Laboratories that clean up DNA, RNA and proteins on magnetic beads need a magnetic separation rack for the bench. It holds sample tubes beside magnets, so that the beads gather on the tube's wall and the liquid can be pipetted off. Work moves between 1.5 or 2 mL microtubes and 0.2 mL PCR tubes, and one rack must serve both, one size at a time.

Between washes the beads are remixed. The user must be able to take the field away from all tubes at once and bring it back, with the tubes still in the rack. The field must not come or go by itself when the rack is tilted. Beads and liquid must stay visible. Small samples, which lie only in a microtube's tip, must work as well as full ones.

The rack is wiped with water or 70% ethanol, never autoclaved, and used at 4 to 60 °C. It is a mid-priced tool, bought once and used daily. We expect to sell 3,000 a year.

We are a small maker of laboratory ware with an assembly bench. Local suppliers offer machining, sheet metal, castings, profiles, plastics and rubber moulding, printing, finishing and catalogue parts.

| Item | Target or limit |
|---|---|
| Capacity | 8 microtubes or 16 PCR tubes |
| Microtubes | body 10.8 mm, rim 13 × 1.2 mm, length 39 to 40.6 mm; holes 11.0 to 11.6 mm, at least 17 mm apart for the caps |
| PCR tubes | 6.0 mm at the shoulder, rim 7 mm, length 21 mm; strips at 9 mm pitch |
| Rack without tubes | within 110 × 50 × 50 mm |
| Mass without tubes | at most 200 g |
| Beads cleared from 1 mL | within 3 minutes |
| Smallest microtube sample | 0.1 mL |
| Force to remove or restore the field | at most 8 N |
| Closing one cap in the rack | 70 N on a microtube, 30 N on a PCR tube |
| Standing | no rocking or sliding in use |

**Design reasoning**

### What the tubes and the hand demand

Three demands pull against each other. The magnets must sit almost against the tubes, yet leave without disturbing them. Two tube sizes must share them within 110 × 50 × 50 mm. A thumb closing a cap puts 70 N into a rack that should weigh under 200 g.

Eight microtubes in one row at 18 mm pitch would need over 126 mm, so they stand in two rows of four. Sixteen PCR tubes make two rows of eight, 63 mm between end centres. Both layouts suit one central row of magnets.

### One row of magnets, two faces

| Choice | Alternative | Why it loses |
|---|---|---|
| Microtubes on the roof, PCR tubes on the underside; turn the rack over | Both sizes on one face | End to end, the PCR rows add about 70 mm to a 95 mm rack |
| Magnets slide out lengthwise | Magnets drop below the tubes | A drop of one 16 mm disc makes a 48.4 mm rack about 64 mm high |
| Microtubes stand on the floor | Tubes always hang by their rims | Every cap's 70 N would go through the height adjuster, not only a raised tube's |
| Two discs back to back at each place | One thick disc through the carrier | It has no shoulder to seat on; only glue would set its position |

Four places at 18 mm pitch take 16 mm discs. On the roof, each pole faces one microtube. Underneath, it serves two PCR tubes, 4.5 mm either side of its centre.

### Bringing the poles close

A 1.5 mL tube's lower part is a cone, so beside an upright magnet its tip would stand well away. I lean the wells 10°, tops outward, which lays the cone roughly along the pole. The well's axis then passes 4.3 mm from the pole at the disc's mid-height. I estimate a gap of 0.6 to 1.3 mm at the cone.

Each disc is 4.5 mm thick. A pair with 1 mm between acts almost as one 10 mm magnet. With 1.4 T remanence, the field on the axis 1 mm from the face is ½ × 1.4 × (0.567 − 0.124 + 0.809 − 0.631) = 0.43 T.

A 2 mL tube is too wide at the bottom to follow that axis. It leans about 5° and lies on the magnet, so whatever guides it needs a bore that flares downward.

The PCR holes are 6.2 mm and also lean 10° toward the magnets.

### A magnet sleeve that stays home

The discs sit in a plastic sleeve, 95 × 10 × 22.3 mm. It runs on the frame's floor between two low rails, under a rib with two sloping lips. There is 0.35 mm of play above and about 0.2 mm a side at the rails. Only the sleeve's top has the 1.5 mm chamfers that pass the lips. Upside down, it fouls them by 0.65 mm.

Aluminium doesn't hold magnets, so the sleeve needs a detent. A bought ball plunger in its top clicks into a dimple in the rib. With the spring at 2.3 N and a 31° flank, the dimple holds 2.3 × tan 31° = 1.4 N without friction. The loaded sleeve weighs 0.7 N, so it stays even with the rack on end.

The stiffest point is the mouth on the way in: 2.2 × tan(42° + 14°) + 0.25 × (2.2 + 0.7) = 4.0 N at a friction of 0.25. The ball rubbing in its bore may bring that to about 5 N.

### Raising a tip into the field

A standing tube's tip is 2.7 mm below the discs' lower edge. That suits a full tube but not 0.1 mL. Each well therefore has a ring that slides up 6.8 mm and clicks. The tube's rim stands 3.2 to 4.8 mm above the seated ring, so the raised ring lifts the tube by 2.0 to 3.6 mm. The ring's skirt is sprung against the well, so it needs no screw or loose spacer to carry a tube; only closing a cap on a raised ring calls for a lock. Its bore is 11.4 mm, flaring to 12.4 mm for the 2 mL tube.

A ring may be left up when the rack is turned over. It would stand 6.3 mm beyond feet of 3 mm, so the upper feet are 3 + 6.8 = 9.8 mm high.

### One profile for roof, guide and deck

The frame is a hollow section, 43.2 mm wide at the eaves and 48.8 mm at the toes, with the roof, rib, floor and rails in one piece. A 77.4 mm window in each side shows the tubes and leaves four posts 8.8 mm long.

On the posts, the toes carry the lower feet 20.5 mm from the centre line. With about 2 mm of cap, a microtube's top lies 9.5 mm up the leaning well, so its middle is 13.2 + 9.5 × sin 10° = 14.8 mm out. Feet under the floor, 12.4 mm out, would leave 70 × 2.4 = 170 N·mm to tip a rack whose weight holds only 18 N·mm. On the toes, they stand 5.7 mm outside a thumb that presses straight down on the cap's middle.

The worst cap load is on a tube 9 mm from mid-length. Taking the floor as a beam with free ends, the moment at the nearest PCR holes is 70 × 29.7 / 77.4 × 43.2 = 1,160 N·mm. The strip between the two rows of holes is 12.4 × 3 mm, so its stress is 1,160 / 18.6 = 62 MPa. That is well under aluminium 6063-T6's minimum yield of about 170 MPa, but above what ABS stands. In steel, a frame of about 74 g would weigh over 200 g by itself.

### Materials and making at 3,000 a year

| Piece | Material | Process | What it asks of the shape |
|---|---|---|---|
| Frame, 1 | aluminium 6063-T6, anodised | extruded, sawn, milled, drilled, tumbled | one constant section with rounded corners; wells square to the slopes |
| Sleeve, 1 | ABS | milled from block | solid 10 mm is too thick to mould well; blind seats from both sides |
| Height ring, 8 | PP | injection moulded | thin walls, drafted slots, side slides for pads and barbs |
| Feet, 4 above and 4 below | EPDM | compression moulded | parting at the head's shoulder; a barb that strips off |
| Discs, 8 | NdFeB N48, nickel plated | bought | 16 × 4.5 mm; no heat after fitting |
| Ball plunger, 1 | stainless steel | bought | 4 mm hole and a seat for its collar |

Milling the frame from solid would turn most of the block into chips and need a 95 mm long cavity, cut from its ends. At 24,000 rings a year, a mould with slides is justified.

### Putting it together

1. Push the eight feet into the frame, the tall ones into the roof, then the eight rings past their barbs.
2. Press the plunger into the sleeve down to its collar.
3. Bond four discs into one side, with poles alternating along the row. The other four are drawn onto the 1 mm web. Let the epoxy cure.
4. Slide the sleeve in until it clicks.

### Against the brief

| Target | Verdict |
|---|---|
| Capacity and tube fits | Capacity and PCR holes: met, with 8 wells at 18 mm pitch and 16 holes of 6.2 mm at 9 mm pitch. Microtube holes: not shown, with nothing to spare at the seated ring; the wells spring its 11.4 mm bore to about 11.2 × 11.6 mm, so moulded rings have to be measured in place, and the beads lowered if they pass 11.6 mm |
| 110 × 50 × 50 mm | Met: 95 × 48.8 × 48.4 mm, and no larger with rings raised |
| 200 g | Met: about 149 g |
| 1 mL in 3 minutes | To be tested |
| 0.1 mL sample | To be tested; the longest tube's tip stays 0.7 mm below the discs |
| 8 N for the field | Met by calculation at about 5 N; friction to be tested |
| Field stays put | Met with the sleeve home; missed with it parked more than half out, where only the hand holds it and a tilt can bring it back over some tubes. It must be drawn right out, or get a second detent |
| Beads and liquid visible | Beads: met, as the windows are open from 6 to 34.7 mm up and the discs span 8.7 to 24.7 mm. Liquid: a seated ring's white skirt hides a microtube above about 30 mm; whether a full tube's level shows has to be tested, and the rings made clear if not |
| Closing a cap | Microtubes: met with rings down, at 62 MPa in the floor against 170 MPa; missed with a ring raised, whose click holds only about 6 N. A raised ring needs a positive lock for 70 N, which then goes into the roof; the lock's form and the strength of both have to be worked out, and rings and wells may cost more. PCR tubes: met, at 30 × 34.2 / 77.4 × 43.2 / 18.6 = 31 MPa in the floor |
| No rocking or sliding | Grip and flatness to be tested, and so are the sway of the tall upper feet and their squeeze under a PCR cap |
| 4 to 60 °C, water, ethanol | To be tested, above all ethanol on the ABS around the pressed plunger |
| Daily use | Not shown: creep of the sprung rings and wear of both clicks need a cycling test |
| Mid price | Not costed |

Some weak spots remain:

- Raised rings clear the bench by only 0.4 mm when the rack is turned over; closing a PCR cap squeezes the upper feet, whose long rubber gives more than a low foot's, and may bring the rings down onto it. That squeeze has to be worked out, and the feet made taller or stiffer if it passes 0.4 mm.
- Straight down on the outermost edge of a microtube cap, a thumb presses about 0.7 mm outside the middle of the lower feet, though still over their rubber; how far the rack then tilts has to be tested, and the feet moved outward or made flatter if it rocks.
- At some turns of a partly raised ring, a 2 mL tube is lightly pinched against the magnet.
- The PCR deck thins to about 1.4 mm at its outer edge.
- The eave above the window is no handhold: 100 N at mid-length acts 8.9 mm outside the weakest place of the bridge between two wells, whose section modulus is 4.7 mm³. If that bridge carries it alone, the stress is 100 × 8.9 / 4.7 = 190 MPa, above the minimum yield. How the bridges share the load has to be worked out before release, and the roof thickened if that isn't enough.

To the buyer: the model that follows doesn't yet have the ring lock. This holds up its release, since without it the rack misses your target for closing caps.

design.py (build123d, millimetres) builds the pieces and their assembly, and ends with product, the parts list, where each made piece names the folder of its shop programs. Its other words: bodies: what moves as one, the first standing still; joins: how the copies of a body hold; joints: a tree, each at 0 in the pose drawn; holds_by: the pair that keeps a setting, or hand, or load; flexible: thin and springy; stops: copies that meet at the end of a range; followers: pushed along until they touch; springs: their two ends; order: each copy with the way it comes from, and how far; show: about six seconds of the product at work; comes_out: pulls right out; yearly: how many are made in a year; spec: the ratings, loads, sizes and flows of such a product; aside: pushed off its place meanwhile.

FILE: design.py
"""Reversible magnetic bead separation rack: 8 microtubes on the roof, 16 PCR tubes on the deck below."""
from math import cos, radians, sin, sqrt, tan

from build123d import *


# Frame section; heights stand above the bench, y is the half width
LENGTH = 95
LEAN = 10  # of the roof's slopes, the deck's slopes and all wells
SLOPE = tan(radians(LEAN))
SIDE_Y, SIDE_STRAIGHT_Z = 21.6, 24
CROWN_Y, CROWN_Z, ROOF_T = 5.3, 40, 2.8
DECK_Z, FLOOR_Z, LEDGE_Z = 3, 6, 7.6  # the ledges thicken the posts' floor toward the feet
WAIST_Y, WAIST_Z = 16.8, 5.6
TOE_Y = 24.4  # the toes stay on the posts only, and carry the deck feet outside the middle of the caps
INNER_Y, INNER_STRAIGHT_Z, INNER_FOOT_Y = 16.7, 21.5, 12.1
RAIL_IN_Y, RAIL_OUT_Y, RAIL_Z, RAIL_RUN, LEDGE_Y = 4.9, 7.1, 7.2, 0.7, 9.3
NECK_Y, NECK_Z, RIB_Y, RIB_Z, LIP_Z = 3.4, 33.1, 5.8, 29.5, 27.4
CORNER_R, BLEND_R, MOUTH_CHAMFER = 0.6, 1.2, 0.5

# Windows, and the PCR deck between the posts
WINDOW_L, WINDOW_TOP_Z, WINDOW_Y, WINDOW_R = 77.4, 34.7, 8.5, 2.5
DECK_FLAT_Y = 6  # outside this flat the deck slopes, square to the PCR holes
DECK_SLOPE_W, RELIEF_DEPTH, RELIEF_W, RELIEF_R = 9.4, 6, 12, 3.2
PCR_D, PCR_PITCH, PCR_COUNT, PCR_OFFSET = 6.2, 9, 8, 3.8  # tube 0.2 at pitch 9; the offset runs along the slope
PCR_LEAD = 0.5  # leads the tube in and centres its rim

# Wells and height rings
WELL_D, WELL_Y, WELL_PITCH, WELL_COUNT = 14, 13.2, 18, 4
WELL_LEAD, WELL_LAND, UNDERCUT_D, UNDERCUT_H = 0.2, 1, 14.9, 3  # below its land a well is undercut for the ring's barbs
FLANGE_D, FLANGE_T, FLANGE_R, ROOT_R = 15.3, 1.5, 0.9, 0.15
BORE_D, BORE_LEAD = 11.4, 0.5  # tube 1.5 and tube 2 hole
BORE_END_D = 12.4  # a 2 mL tube lies on the magnet at a lean of about 5 degrees, and is free in this flare
SKIRT_D, SKIRT_L, SKIRT_LEAD = 13.85, 8.5, 0.2  # the skirt runs on by 0.5 with the barbs' lead-in
ROOT_D, ROOT_L = 13.4, 4  # under the flange the skirt is narrower, with room to go oval in the well
SLOT_W, SLOT_TOP, SLOT_COUNT, SLOT_DRAFT = 3, 2, 3, 1
PAD_W, PAD_FLANK, CLICK_D = 1.2, 55, 14.2  # a pad on each finger; its waist clicks onto the well's land when the ring is up
PAD_ROWS = [(ROOT_D, 0.5), (14.17, 5), (14.35, 6.5)]  # diameter and depth: it rises as the finger gets softer
BEAD_ROWS = [(ROOT_D, 0.2), (14.2, 0.7), (14.4, ROOT_L), (ROOT_D, 8)]  # two opposed beads spring the ring oval, and hold it until the pads take over
HOOK_D, HOOK_Z, HOOK_LAND = 14.8, 7.8, 0.15  # the pad's barb stops the ring under the land; pinched in, it lets the ring out
RING_TURNS = (30, 110, 90, 30)  # the rings may stand at any turn in their wells

# Sleeve and magnets; only the top is chamfered to pass the rib's lips, so the sleeve enters one way up
SLEEVE_T, SLEEVE_H, TOP_CHAMFER, BOTTOM_CHAMFER, NOSE_R = 10, 22.3, 1.5, 0.5, 2
SLEEVE_PLAY = 0.35  # under the rib; the plunger holds the sleeve down on the floor
MAGNET_D, MAGNET_Z, MAGNET_EDGE_R = 16, 16.7, 0.5
MAGNET_T = 4.5  # N48, in pairs that pull each other onto the web between their seats; the poles alternate along the row
SEAT_D, SEAT_LEAD = 16.2, 0.2  # a bond line of 0.1 for epoxy

# Feet
FOOT_D, FOOT_H, FOOT_DOME, FOOT_EDGE_R = 7.8, 3, 1.1, 0.5
FOOT_HOLE_D, FOOT_LEAD, STEM_D = 3.2, 0.4, 3.3  # the stem is lightly squeezed in its hole
BARB_D, BARB_L, BARB_GAP, TIP_D = 4, 1.5, 0.1, 2.6  # catches behind the roof or the toe
ROOF_FOOT_X, DECK_FOOT_X, DECK_FOOT_Y = 41, 43, 20.5

# Collared ball plunger in the middle of the sleeve's top
PLUNGER_D, PLUNGER_L, PLUNGER_FLOOR_T, COLLAR_D, COLLAR_T = 4.03, 5, 0.3, 4.6, 1
BALL_D, BALL_BORE_D, BALL_STROKE = 3, 3.06, 0.8
SPRING_WIRE, SPRING_D, SPRING_FREE_L, SPRING_COILS, SPRING_RATE = 0.35, 2.9, 3.75, 3, 2.6  # closed and ground, preloaded between floor and ball
PLUNGER_HOLE_D, PLUNGER_HOLE_L, PILOT_D, PILOT_L, COLLAR_SEAT_D = 4, 5.1, 3.8, 5.6, 4.8
DETENT_DRILL_D, DETENT_ANGLE, DETENT_DEPTH = 5, 118, 0.6  # a drill passes through the deck and dimples the rib for the ball

SIDES = (-1, 1)
WELL_XS = [(i - (WELL_COUNT - 1) / 2) * WELL_PITCH for i in range(WELL_COUNT)]
PCR_XS = [(i - (PCR_COUNT - 1) / 2) * PCR_PITCH for i in range(PCR_COUNT)]
RING_LIFT = HOOK_Z - WELL_LAND  # a tube stands on the floor for the first 3.2 to 4.8; at the top its tip is at the magnet's lower edge
ROOF_FOOT_H = FOOT_H + RING_LIFT  # a ring left up clears the bench when the rack is turned over
SLEEVE_TOP = FLOOR_Z + SLEEVE_H
CEILING_Y, CEILING_Z = SLEEVE_T / 2 - TOP_CHAMFER, SLEEVE_TOP + SLEEVE_PLAY
BALL_Z = CEILING_Z + DETENT_DEPTH - BALL_D / 2 / sin(radians(DETENT_ANGLE / 2))
BALL_OUT = BALL_Z + BALL_D / 2 - SLEEVE_TOP  # how far the ball stands out in its dimple
SPRING_Z = SLEEVE_TOP - PLUNGER_L + PLUNGER_FLOOR_T
SPRING_L = BALL_Z - sqrt((BALL_D / 2) ** 2 - (SPRING_D / 2 - SPRING_WIRE) ** 2) - SPRING_Z  # the ball nests in its end coil


def roof_z(y):
    return CROWN_Z - (y - CROWN_Y) * SLOPE


def on_roof(x, side):
    """A place on a roof slope, in the row of wells; z points out of the well."""
    return Pos(x, side * WELL_Y, roof_z(WELL_Y)) * Rot(-side * LEAN, 0, 0)


def on_deck(side):
    """The inner edge of a deck slope; y runs outward, up the slope, and z out of the PCR holes."""
    return Rot(0, 0, 90 + 90 * side) * Pos(0, -DECK_FLAT_Y, DECK_Z) * Rot(180 - LEAN, 0, 0)


WELLS = [on_roof(x, side) for side in SIDES for x in WELL_XS]
ROOF_FEET = [on_roof(end * ROOF_FOOT_X, side) for side in SIDES for end in SIDES]
DECK_FEET = [Pos(end * DECK_FOOT_X, side * DECK_FOOT_Y, DECK_Z) * Rot(180, 0, 0) for side in SIDES for end in SIDES]
SEATS = [Pos(x, side * SLEEVE_T / 2, MAGNET_Z - FLOOR_Z) * Rot(-side * 90, 0, 0) for side in SIDES for x in WELL_XS]  # on the sleeve


def frame_section():
    """The extruded section, as (y, z). The sleeve slides on the floor, between two rails and the rib's two lips."""
    under = ROOF_T / cos(radians(LEAN))
    toe = [(TOE_Y, DECK_Z), (TOE_Y, WAIST_Z), (WAIST_Y, WAIST_Z)]
    eave, crown = (SIDE_Y, roof_z(SIDE_Y)), (CROWN_Y, CROWN_Z)
    floor = [(RAIL_IN_Y, FLOOR_Z), (RAIL_IN_Y + RAIL_RUN, RAIL_Z), (RAIL_OUT_Y - RAIL_RUN, RAIL_Z), (RAIL_OUT_Y, FLOOR_Z),
             (LEDGE_Y, FLOOR_Z), (LEDGE_Y, LEDGE_Z), (INNER_FOOT_Y, LEDGE_Z)]
    rib = [(INNER_Y, roof_z(INNER_Y) - under), (NECK_Y, roof_z(NECK_Y) - under), (NECK_Y, NECK_Z), (RIB_Y, RIB_Z)]
    lip = [(RIB_Y, LIP_Z), (CEILING_Y + CEILING_Z - LIP_Z, LIP_Z), (CEILING_Y, CEILING_Z)]
    with BuildSketch() as section:
        with BuildLine():
            Polyline((0, DECK_Z), *toe)
            TangentArc((SIDE_Y, SIDE_STRAIGHT_Z), toe[-1], tangent=(0, -1))
            Polyline((SIDE_Y, SIDE_STRAIGHT_Z), eave, crown, (0, CROWN_Z), (0, CEILING_Z), *lip[::-1], *rib[::-1], (INNER_Y, INNER_STRAIGHT_Z))
            TangentArc((INNER_Y, INNER_STRAIGHT_Z), floor[-1], tangent=(0, -1))
            Polyline(*floor[::-1], (0, FLOOR_Z), (0, DECK_Z))
        make_face()
        for corners, radius in (([*toe, eave, *floor, *lip], CORNER_R), ([crown, *rib], BLEND_R)):
            fillet([section.vertices().sort_by_distance(corner)[0] for corner in corners], radius)
        mirror(about=Plane.YZ)
    return section.face()


def make_frame():
    with BuildPart() as frame:
        with BuildSketch(Plane.YZ):
            add(frame_section())
        extrude(amount=LENGTH / 2, both=True)
        ends = frame.faces().filter_by(Plane.YZ)
        chamfer([edge for end in ends for edge in end.inner_wires()[0].edges()], MOUTH_CHAMFER)
        for side in SIDES:
            # window
            with BuildSketch(Plane.XZ.offset(-side * WINDOW_Y)):
                with Locations((0, (FLOOR_Z + WINDOW_TOP_Z) / 2)):
                    RectangleRounded(WINDOW_L, WINDOW_TOP_Z - FLOOR_Z, WINDOW_R)
            extrude(amount=-side * SIDE_Y, mode=Mode.SUBTRACT)
            # deck slope and relief through the toe
            deck = Plane(on_deck(side))
            with BuildSketch(deck):
                Rectangle(WINDOW_L, DECK_SLOPE_W + RELIEF_W, align=(Align.CENTER, Align.MIN))
            extrude(amount=RELIEF_DEPTH, mode=Mode.SUBTRACT)
            with BuildSketch(deck):
                with Locations((0, DECK_SLOPE_W + RELIEF_W / 2)):
                    RectangleRounded(WINDOW_L, RELIEF_W, RELIEF_R)
            extrude(amount=-RELIEF_DEPTH, mode=Mode.SUBTRACT)
        with Locations([on_deck(side) * Pos(x, PCR_OFFSET) for side in SIDES for x in PCR_XS]):
            CounterSinkHole(PCR_D / 2, PCR_D / 2 + PCR_LEAD, RELIEF_DEPTH, 90)
        with Locations(WELLS):
            CounterSinkHole(WELL_D / 2, WELL_D / 2 + WELL_LEAD, ROOF_T, 90)
        with BuildSketch(*[Plane(well).offset(-WELL_LAND) for well in WELLS]):
            Circle(UNDERCUT_D / 2)
        extrude(amount=-UNDERCUT_H, mode=Mode.SUBTRACT)
        for places, wall, angle in ((ROOF_FEET, ROOF_T, 90), (DECK_FEET, WAIST_Z - DECK_Z, DETENT_ANGLE)):
            with Locations(places):
                CounterSinkHole(FOOT_HOLE_D / 2, FOOT_HOLE_D / 2 + FOOT_LEAD, 2 * wall, angle)
        # the hole in the deck and the dimple in the rib
        with BuildSketch(Plane.XZ):
            apex, r = CEILING_Z + DETENT_DEPTH, DETENT_DRILL_D / 2
            Polygon((0, 0), (r, 0), (r, apex - r / tan(radians(DETENT_ANGLE / 2))), (0, apex), align=None)
        revolve(mode=Mode.SUBTRACT)
    return frame.part


def make_sleeve():
    """Origin: the middle of the underside."""
    with BuildPart() as sleeve:
        with BuildSketch(Plane.YZ) as section:
            Rectangle(SLEEVE_T, SLEEVE_H, align=(Align.CENTER, Align.MIN))
            chamfer(section.vertices().group_by(Axis.Y)[-1], TOP_CHAMFER)
            chamfer(section.vertices().group_by(Axis.Y)[0], BOTTOM_CHAMFER)
        extrude(amount=LENGTH / 2, both=True)
        # rounded noses, which pass the leaning tubes
        with BuildSketch():
            RectangleRounded(LENGTH, SLEEVE_T, NOSE_R)
        extrude(amount=SLEEVE_H, mode=Mode.INTERSECT)
        with Locations(SEATS):
            Hole(SEAT_D / 2, MAGNET_T)
        sides = sleeve.faces().sort_by(Axis.Y)
        chamfer([edge for face in (sides[0], sides[-1]) for wire in face.inner_wires() for edge in wire.edges()], SEAT_LEAD)
        with Locations((0, 0, SLEEVE_H)):
            CounterBoreHole(PLUNGER_HOLE_D / 2, COLLAR_SEAT_D / 2, COLLAR_T, PLUNGER_HOLE_L)
            Hole(PILOT_D / 2, PILOT_L)
    return sleeve.part


def skirt_ribs(rows, count):
    """Ribs with sloping flanks, spaced evenly round a ring's skirt; the rows give their crest, as diameter and depth."""
    with BuildPart() as ribs:
        with BuildSketch(Plane.XZ):
            outline = [(BORE_END_D, rows[0][1]), *rows, (BORE_END_D, rows[-1][1])]
            Polygon(*[(diameter / 2, -depth) for diameter, depth in outline], align=None)
        revolve()
        with BuildSketch():
            height = (HOOK_D - BORE_END_D) / 2
            with PolarLocations(HOOK_D / 2 - height / 2, count, start_angle=180 / count):
                Trapezoid(PAD_W + 2 * height / tan(radians(PAD_FLANK)), height, PAD_FLANK, rotation=-90)
        extrude(amount=-SKIRT_L, mode=Mode.INTERSECT)
    return ribs.part


def make_ring():
    """Origin: the flange's underside."""
    with BuildPart() as ring:
        # three pads, by which the well bends the fingers in, and two beads, by which it squeezes the root
        add(skirt_ribs([*PAD_ROWS, (CLICK_D, RING_LIFT + WELL_LEAD), (CLICK_D, HOOK_Z), (HOOK_D, HOOK_Z),
                        (HOOK_D, HOOK_Z + HOOK_LAND), (SKIRT_D - 2 * SKIRT_LEAD, SKIRT_L)], SLOT_COUNT))
        add(skirt_ribs(BEAD_ROWS, 2))
        # flange and skirt
        with BuildSketch(Plane.XZ) as section:
            Polygon((BORE_D / 2, FLANGE_T), (BORE_D / 2, 0), (BORE_END_D / 2, -SKIRT_L), (SKIRT_D / 2, -SKIRT_L),
                    (ROOT_D / 2, -ROOT_L), (ROOT_D / 2, 0), (FLANGE_D / 2, 0), (FLANGE_D / 2, FLANGE_T), align=None)
            for corner, radius in (((FLANGE_D / 2, FLANGE_T), FLANGE_R), ((BORE_D / 2, FLANGE_T), BORE_LEAD), ((ROOT_D / 2, 0), ROOT_R)):
                fillet(section.vertices().sort_by_distance(corner)[0], radius)
            chamfer(section.vertices().sort_by_distance((SKIRT_D / 2, -SKIRT_L))[0], SKIRT_LEAD)
        revolve()
        # round-topped slots part the skirt into fingers
        flare = SKIRT_L * tan(radians(SLOT_DRAFT))
        with BuildSketch(*[Plane.YZ.rotated((0, 0, i * 360 / SLOT_COUNT)) for i in range(SLOT_COUNT)]):
            with BuildLine():
                arch = -SLOT_TOP - SLOT_W / 2
                ThreePointArc((-SLOT_W / 2, arch), (0, -SLOT_TOP), (SLOT_W / 2, arch))
                Polyline((SLOT_W / 2, arch), (SLOT_W / 2 + flare, arch - SKIRT_L), (-SLOT_W / 2 - flare, arch - SKIRT_L), (-SLOT_W / 2, arch))
            make_face()
        extrude(amount=FLANGE_D / 2, mode=Mode.SUBTRACT)
    return ring.part


def make_foot(wall=ROOF_T, height=ROOF_FOOT_H):
    """A push-in foot for a wall of that thickness. Origin: the head's underside."""
    edge, neck = (FOOT_D / 2, height - FOOT_DOME), wall + BARB_GAP
    with BuildPart() as foot:
        with BuildSketch(Plane.XZ) as section:
            with BuildLine():
                TangentArc((0, height), edge, tangent=(1, 0))
                Polyline(edge, (FOOT_D / 2, 0), (STEM_D / 2, 0), (STEM_D / 2, -neck), (BARB_D / 2, -neck),
                         (TIP_D / 2, -neck - BARB_L), (0, -neck - BARB_L), (0, height))
            make_face()
            fillet(section.vertices().sort_by_distance(edge)[0], FOOT_EDGE_R)
        revolve()
    return foot.part


def make_deck_foot():
    return make_foot(WAIST_Z - DECK_Z, FOOT_H)


def make_magnet():
    with BuildPart() as magnet:
        with BuildSketch():
            Circle(MAGNET_D / 2)
        extrude(amount=MAGNET_T)
        fillet(magnet.edges().filter_by(GeomType.CIRCLE), MAGNET_EDGE_R)
    return magnet.part


def make_plunger():
    """The plunger's shell. Origin: the face of its collar."""
    with BuildPart() as plunger:
        for diameter, length in ((COLLAR_D, COLLAR_T), (PLUNGER_D, PLUNGER_L)):
            with BuildSketch():
                Circle(diameter / 2)
            extrude(amount=-length)
        # the bore, and the rim that is closed over the ball and holds the spring's preload
        rim_z = BALL_STROKE - BALL_D / 2
        with BuildSketch(Plane.XY.offset(PLUNGER_FLOOR_T - PLUNGER_L)):
            Circle(BALL_BORE_D / 2)
        extrude(amount=PLUNGER_L - PLUNGER_FLOOR_T + rim_z, mode=Mode.SUBTRACT)
        with Locations((0, 0, rim_z)):
            Sphere(BALL_D / 2, mode=Mode.SUBTRACT)
    return plunger.part


def make_plunger_ball():
    with BuildPart() as ball:
        Sphere(BALL_D / 2)
    return ball.part


def make_plunger_spring():
    with BuildPart() as spring:
        with BuildSketch():
            Circle(SPRING_D / 2)
            Circle(SPRING_D / 2 - SPRING_WIRE, mode=Mode.SUBTRACT)
        extrude(amount=SPRING_L)
    return spring.part


if __name__ == "__main__":
    ring, foot, deck_foot, magnet = make_ring(), make_foot(), make_deck_foot(), make_magnet()
    assembly = Compound(children=[
        Location() * make_frame(),  # Frame-1
        Pos(0, 0, FLOOR_Z) * make_sleeve(),  # Sleeve-1
        *[Pos(0, 0, FLOOR_Z) * seat * Pos(0, 0, -MAGNET_T) * magnet for seat in SEATS],  # Magnet
        *[well * Rot(0, 0, turn) * ring for well, turn in zip(WELLS, 2 * RING_TURNS)],  # Height ring
        *[place * foot for place in ROOF_FEET],  # Foot
        *[place * deck_foot for place in DECK_FEET],  # Deck foot
        Pos(0, 0, SLEEVE_TOP) * make_plunger(),  # Plunger-1
        Pos(0, 0, BALL_Z) * make_plunger_ball(),  # Plunger ball-1
        Pos(0, 0, SPRING_Z) * make_plunger_spring(),  # Plunger spring-1
    ])

RINGS = [f"Height ring-{i + 1}" for i in range(len(WELLS))]
FEET = [f"{piece}-{i + 1}" for piece in ("Deck foot", "Foot") for i in range(len(ROOF_FEET))]
MAGNETS = [f"Magnet-{i + 1}" for i in range(len(SEATS))]
PLUNGER = (f"press-in ball plunger 4 x 5 with collar, non-magnetic; its compression spring: wire {SPRING_WIRE}, outer {SPRING_D}, "
           f"free length {SPRING_FREE_L}, {SPRING_COILS} active coils, {SPRING_RATE} N/mm, 2 to 4 N")
SLEEVE_TRAVEL = LENGTH - 1  # toward either end; 1 further it is free in the hand
SLEEVE_DRAG = ["Plunger spring-1", ["Plunger ball-1", "Frame-1"], ["Sleeve-1", "Frame-1"]]
SLEEVE_IN = [[SLEEVE_TRAVEL, 0.3], [48.1, 0.3], [48, 4], [47.9, 3.7], [47.8, 3.5], [47.5, 2.9], [47, 2], [1.1, 2], [0.3, 0.2], [0, 0]]  # the mouth pushes the ball in
RING_UP = [[0, 4], [3, 3], [3.7, 4.5], [5.5, 4.5], [6.3, 4], [6.4, 1.5], [RING_LIFT, 1]]  # it clicks in at the top
RING_DOWN = [[RING_LIFT, 3.5], [6.3, 6], [6.2, 4], [4, 5], [3, 3.5], [0, 4]]
RING_TOP = list((WELLS[0] * Pos(0, FLANGE_R - FLANGE_D / 2, FLANGE_T)).position)
RING_END = list((WELLS[0] * Pos(0, SKIRT_LEAD - SKIRT_D / 2, -SKIRT_L)).position)  # reached through the window


def outward(place):
    return list(Plane(place).z_dir)


def act(name, curve, by, **words):
    """One thing that a user does, while the other hand holds the frame."""
    move = {"from": curve[0][0], "to": curve[-1][0]} if "joint" in words else {}
    return {"act": name, "hold": "Frame-1", "by": by, "curve": curve, "source": "worked", **move, **words}


product = {
    "name": "Reversible magnetic bead separation rack",
    "yearly": 3000,
    "pieces": {
        "Frame": {"folder": "frame", "material": "aluminium 6063-T6", "finish": "anodised aluminium"},
        "Sleeve": {"folder": "sleeve", "material": "ABS", "finish": "white plastic"},
        "Height ring": {"folder": "height_ring", "material": "PP", "finish": "white plastic", "flexible": True},  # only its three fingers and its root bend
        "Foot": {"folder": "foot", "material": "rubber EPDM", "finish": "black rubber"},
        "Deck foot": {"folder": "deck_foot", "material": "rubber EPDM", "finish": "black rubber"},
        "Magnet": {"bought": f"MAGNET {MAGNET_D}x{MAGNET_T}", "material": "magnet NdFeB", "finish": "nickel", "grams": 6.8},
        "Plunger": {"bought": PLUNGER, "material": "stainless steel 304", "finish": "stainless steel"},
        "Plunger ball": {"bought": PLUNGER, "material": "stainless steel 304", "finish": "stainless steel"},
        "Plunger spring": {"bought": PLUNGER, "material": "stainless steel 304", "finish": "stainless steel"},
    },
    "bodies": {"frame": ["Frame-1"], "sleeve": ["Sleeve-1", *MAGNETS, "Plunger-1", "Plunger spring-1"], "ball": ["Plunger ball-1"],
               **{f"ring {i + 1}": [name] for i, name in enumerate(RINGS)}},
    "joins": [["Plunger-1", "Sleeve-1", "press"],
              *[[name, "Frame-1", "snap"] for name in FEET],
              *[[name, "Sleeve-1", "glue"] for name in MAGNETS]],
    "joints": [
        {"name": "sleeve", "type": "slide", "on": "frame", "moves": "sleeve", "at": [0, 0, MAGNET_Z], "axis": [-1, 0, 0],
         "range": [-SLEEVE_TRAVEL, SLEEVE_TRAVEL], "comes_out": True, "holds_by": ["Plunger ball-1", "Frame-1"]},
        {"name": "ball", "type": "slide", "on": "sleeve", "moves": "ball", "at": [0, 0, BALL_Z], "axis": [0, 0, 1],
         "range": [-BALL_OUT, BALL_STROKE - BALL_OUT]},
        # a ring can also be turned in its well, which sets nothing
        *[{"name": f"ring {i + 1}", "type": "slide", "on": "frame", "moves": f"ring {i + 1}", "at": list(well.position),
           "axis": outward(well), "range": [0, RING_LIFT], "holds_by": [RINGS[i], "Frame-1"]} for i, well in enumerate(WELLS)],
    ],
    "stops": [{"joint": f"ring {i + 1}", "at": end, "between": [name, "Frame-1"]} for i, name in enumerate(RINGS) for end in (0, RING_LIFT)],
    "followers": [{"joint": "ball", "between": ["Plunger ball-1", "Frame-1"], "toward": 1}],
    "springs": [{"copy": "Plunger spring-1", "from": ["sleeve", [0, 0, SPRING_Z]], "to": ["ball", [0, 0, SPRING_Z + SPRING_L]]}],
    "order": [
        {"put": ["Sleeve-1"]},
        {"put": ["Plunger-1", "Plunger spring-1", "Plunger ball-1"], "from": [0, 0, 1], "travel": 10},
        {"put": MAGNETS[:WELL_COUNT], "from": [0, -1, 0], "travel": 10},
        {"put": MAGNETS[WELL_COUNT:], "from": [0, 1, 0], "travel": 10},
        {"group": "rack", "steps": [
            {"put": ["Frame-1"]},
            *[{"put": [name], "from": outward(place), "travel": 10} for name, place in zip(FEET + RINGS, DECK_FEET + ROOF_FEET + WELLS)]]},
        {"put": ["@rack"], "from": [1, 0, 0], "travel": LENGTH + 5, "aside": {"Plunger ball-1": [0, 0, SLEEVE_PLAY - BALL_OUT]}},
    ],
    "show": [
        {"move": {"sleeve": 70}, "seconds": 2},
        {"move": {f"ring {i + 1}": RING_LIFT for i in range(len(RINGS))}, "seconds": 1},
        {"move": {"sleeve": 0}, "seconds": 2},
        {"move": {f"ring {i + 1}": 0 for i in range(len(RINGS))}, "seconds": 1},
    ],
    "spec": {
        "size": [LENGTH, 2 * TOE_Y, 48.4], "grams": 149,
        "mates": [["Height ring-1", "tube 1.5 hole"], ["Height ring-1", "tube 2 hole"], ["Frame-1", "tube 0.2 hole"], ["Frame-1", "pitch 9"]],
        "wetted": [], "meets": ["water", "ethanol"], "range_c": [4, 60],
        "loads": [{"on": "Frame-1", "newtons": 70, "way": [0, 0, -1], "at": [WELL_XS[1], -RAIL_OUT_Y - 1, FLOOR_Z]},  # a cap is shut on a standing tube
                  {"on": "Frame-1", "newtons": 100, "way": [0, 0, -1], "at": [0, 1 - SIDE_Y, roof_z(SIDE_Y - 1)]}],  # a hand leans on the eave
        "acts": [
            {"act": "lift", "mate": "rack", "grip": "Frame-1", "at": [-DECK_FOOT_X, -SIDE_Y, RIB_Z], "by": ["weight"],
             "curve": [[0, 1.5], [50, 1.5]], "source": "worked"},  # and it is rolled over in the hand for the PCR side
            act("ring up", RING_UP, [[RINGS[0], "Frame-1"]], joint="ring 1", grip=RINGS[0], at=RING_END),
            act("tube into hole", [[0, 0], [34, 0.1]], ["weight"], mate="tube 1.5"),
            act("tube into hole, 2 mL", [[0, 0], [34, 0.1]], ["weight"], mate="tube 2"),
            act("sleeve push out", [[0, 3], [0.3, 4], [1.1, 2], [15, 2]], SLEEVE_DRAG, joint="sleeve", grip="Sleeve-1", at=[LENGTH / 2, 0, MAGNET_Z]),
            act("sleeve pull out", [[15, 2], [47, 2], [48, 0.3], [SLEEVE_TRAVEL, 0.3]], SLEEVE_DRAG, joint="sleeve", grip="Sleeve-1", at=[5 - LENGTH / 2, -SLEEVE_T / 2, MAGNET_Z]),
            act("sleeve in", SLEEVE_IN, SLEEVE_DRAG, joint="sleeve", grip="Sleeve-1", at=[-LENGTH / 2, 0, MAGNET_Z]),
            act("tube from hole", [[0, 0.1], [34, 0.02]], ["weight"], mate="tube 1.5"),
            act("ring down", RING_DOWN, [[RINGS[0], "Frame-1"]], joint="ring 1", grip=RINGS[0], at=RING_TOP),
            act("tube into hole, rack turned over", [[0, 0], [20, 0.1]], ["weight"], mate="tube 0.2"),
        ],
    },
}
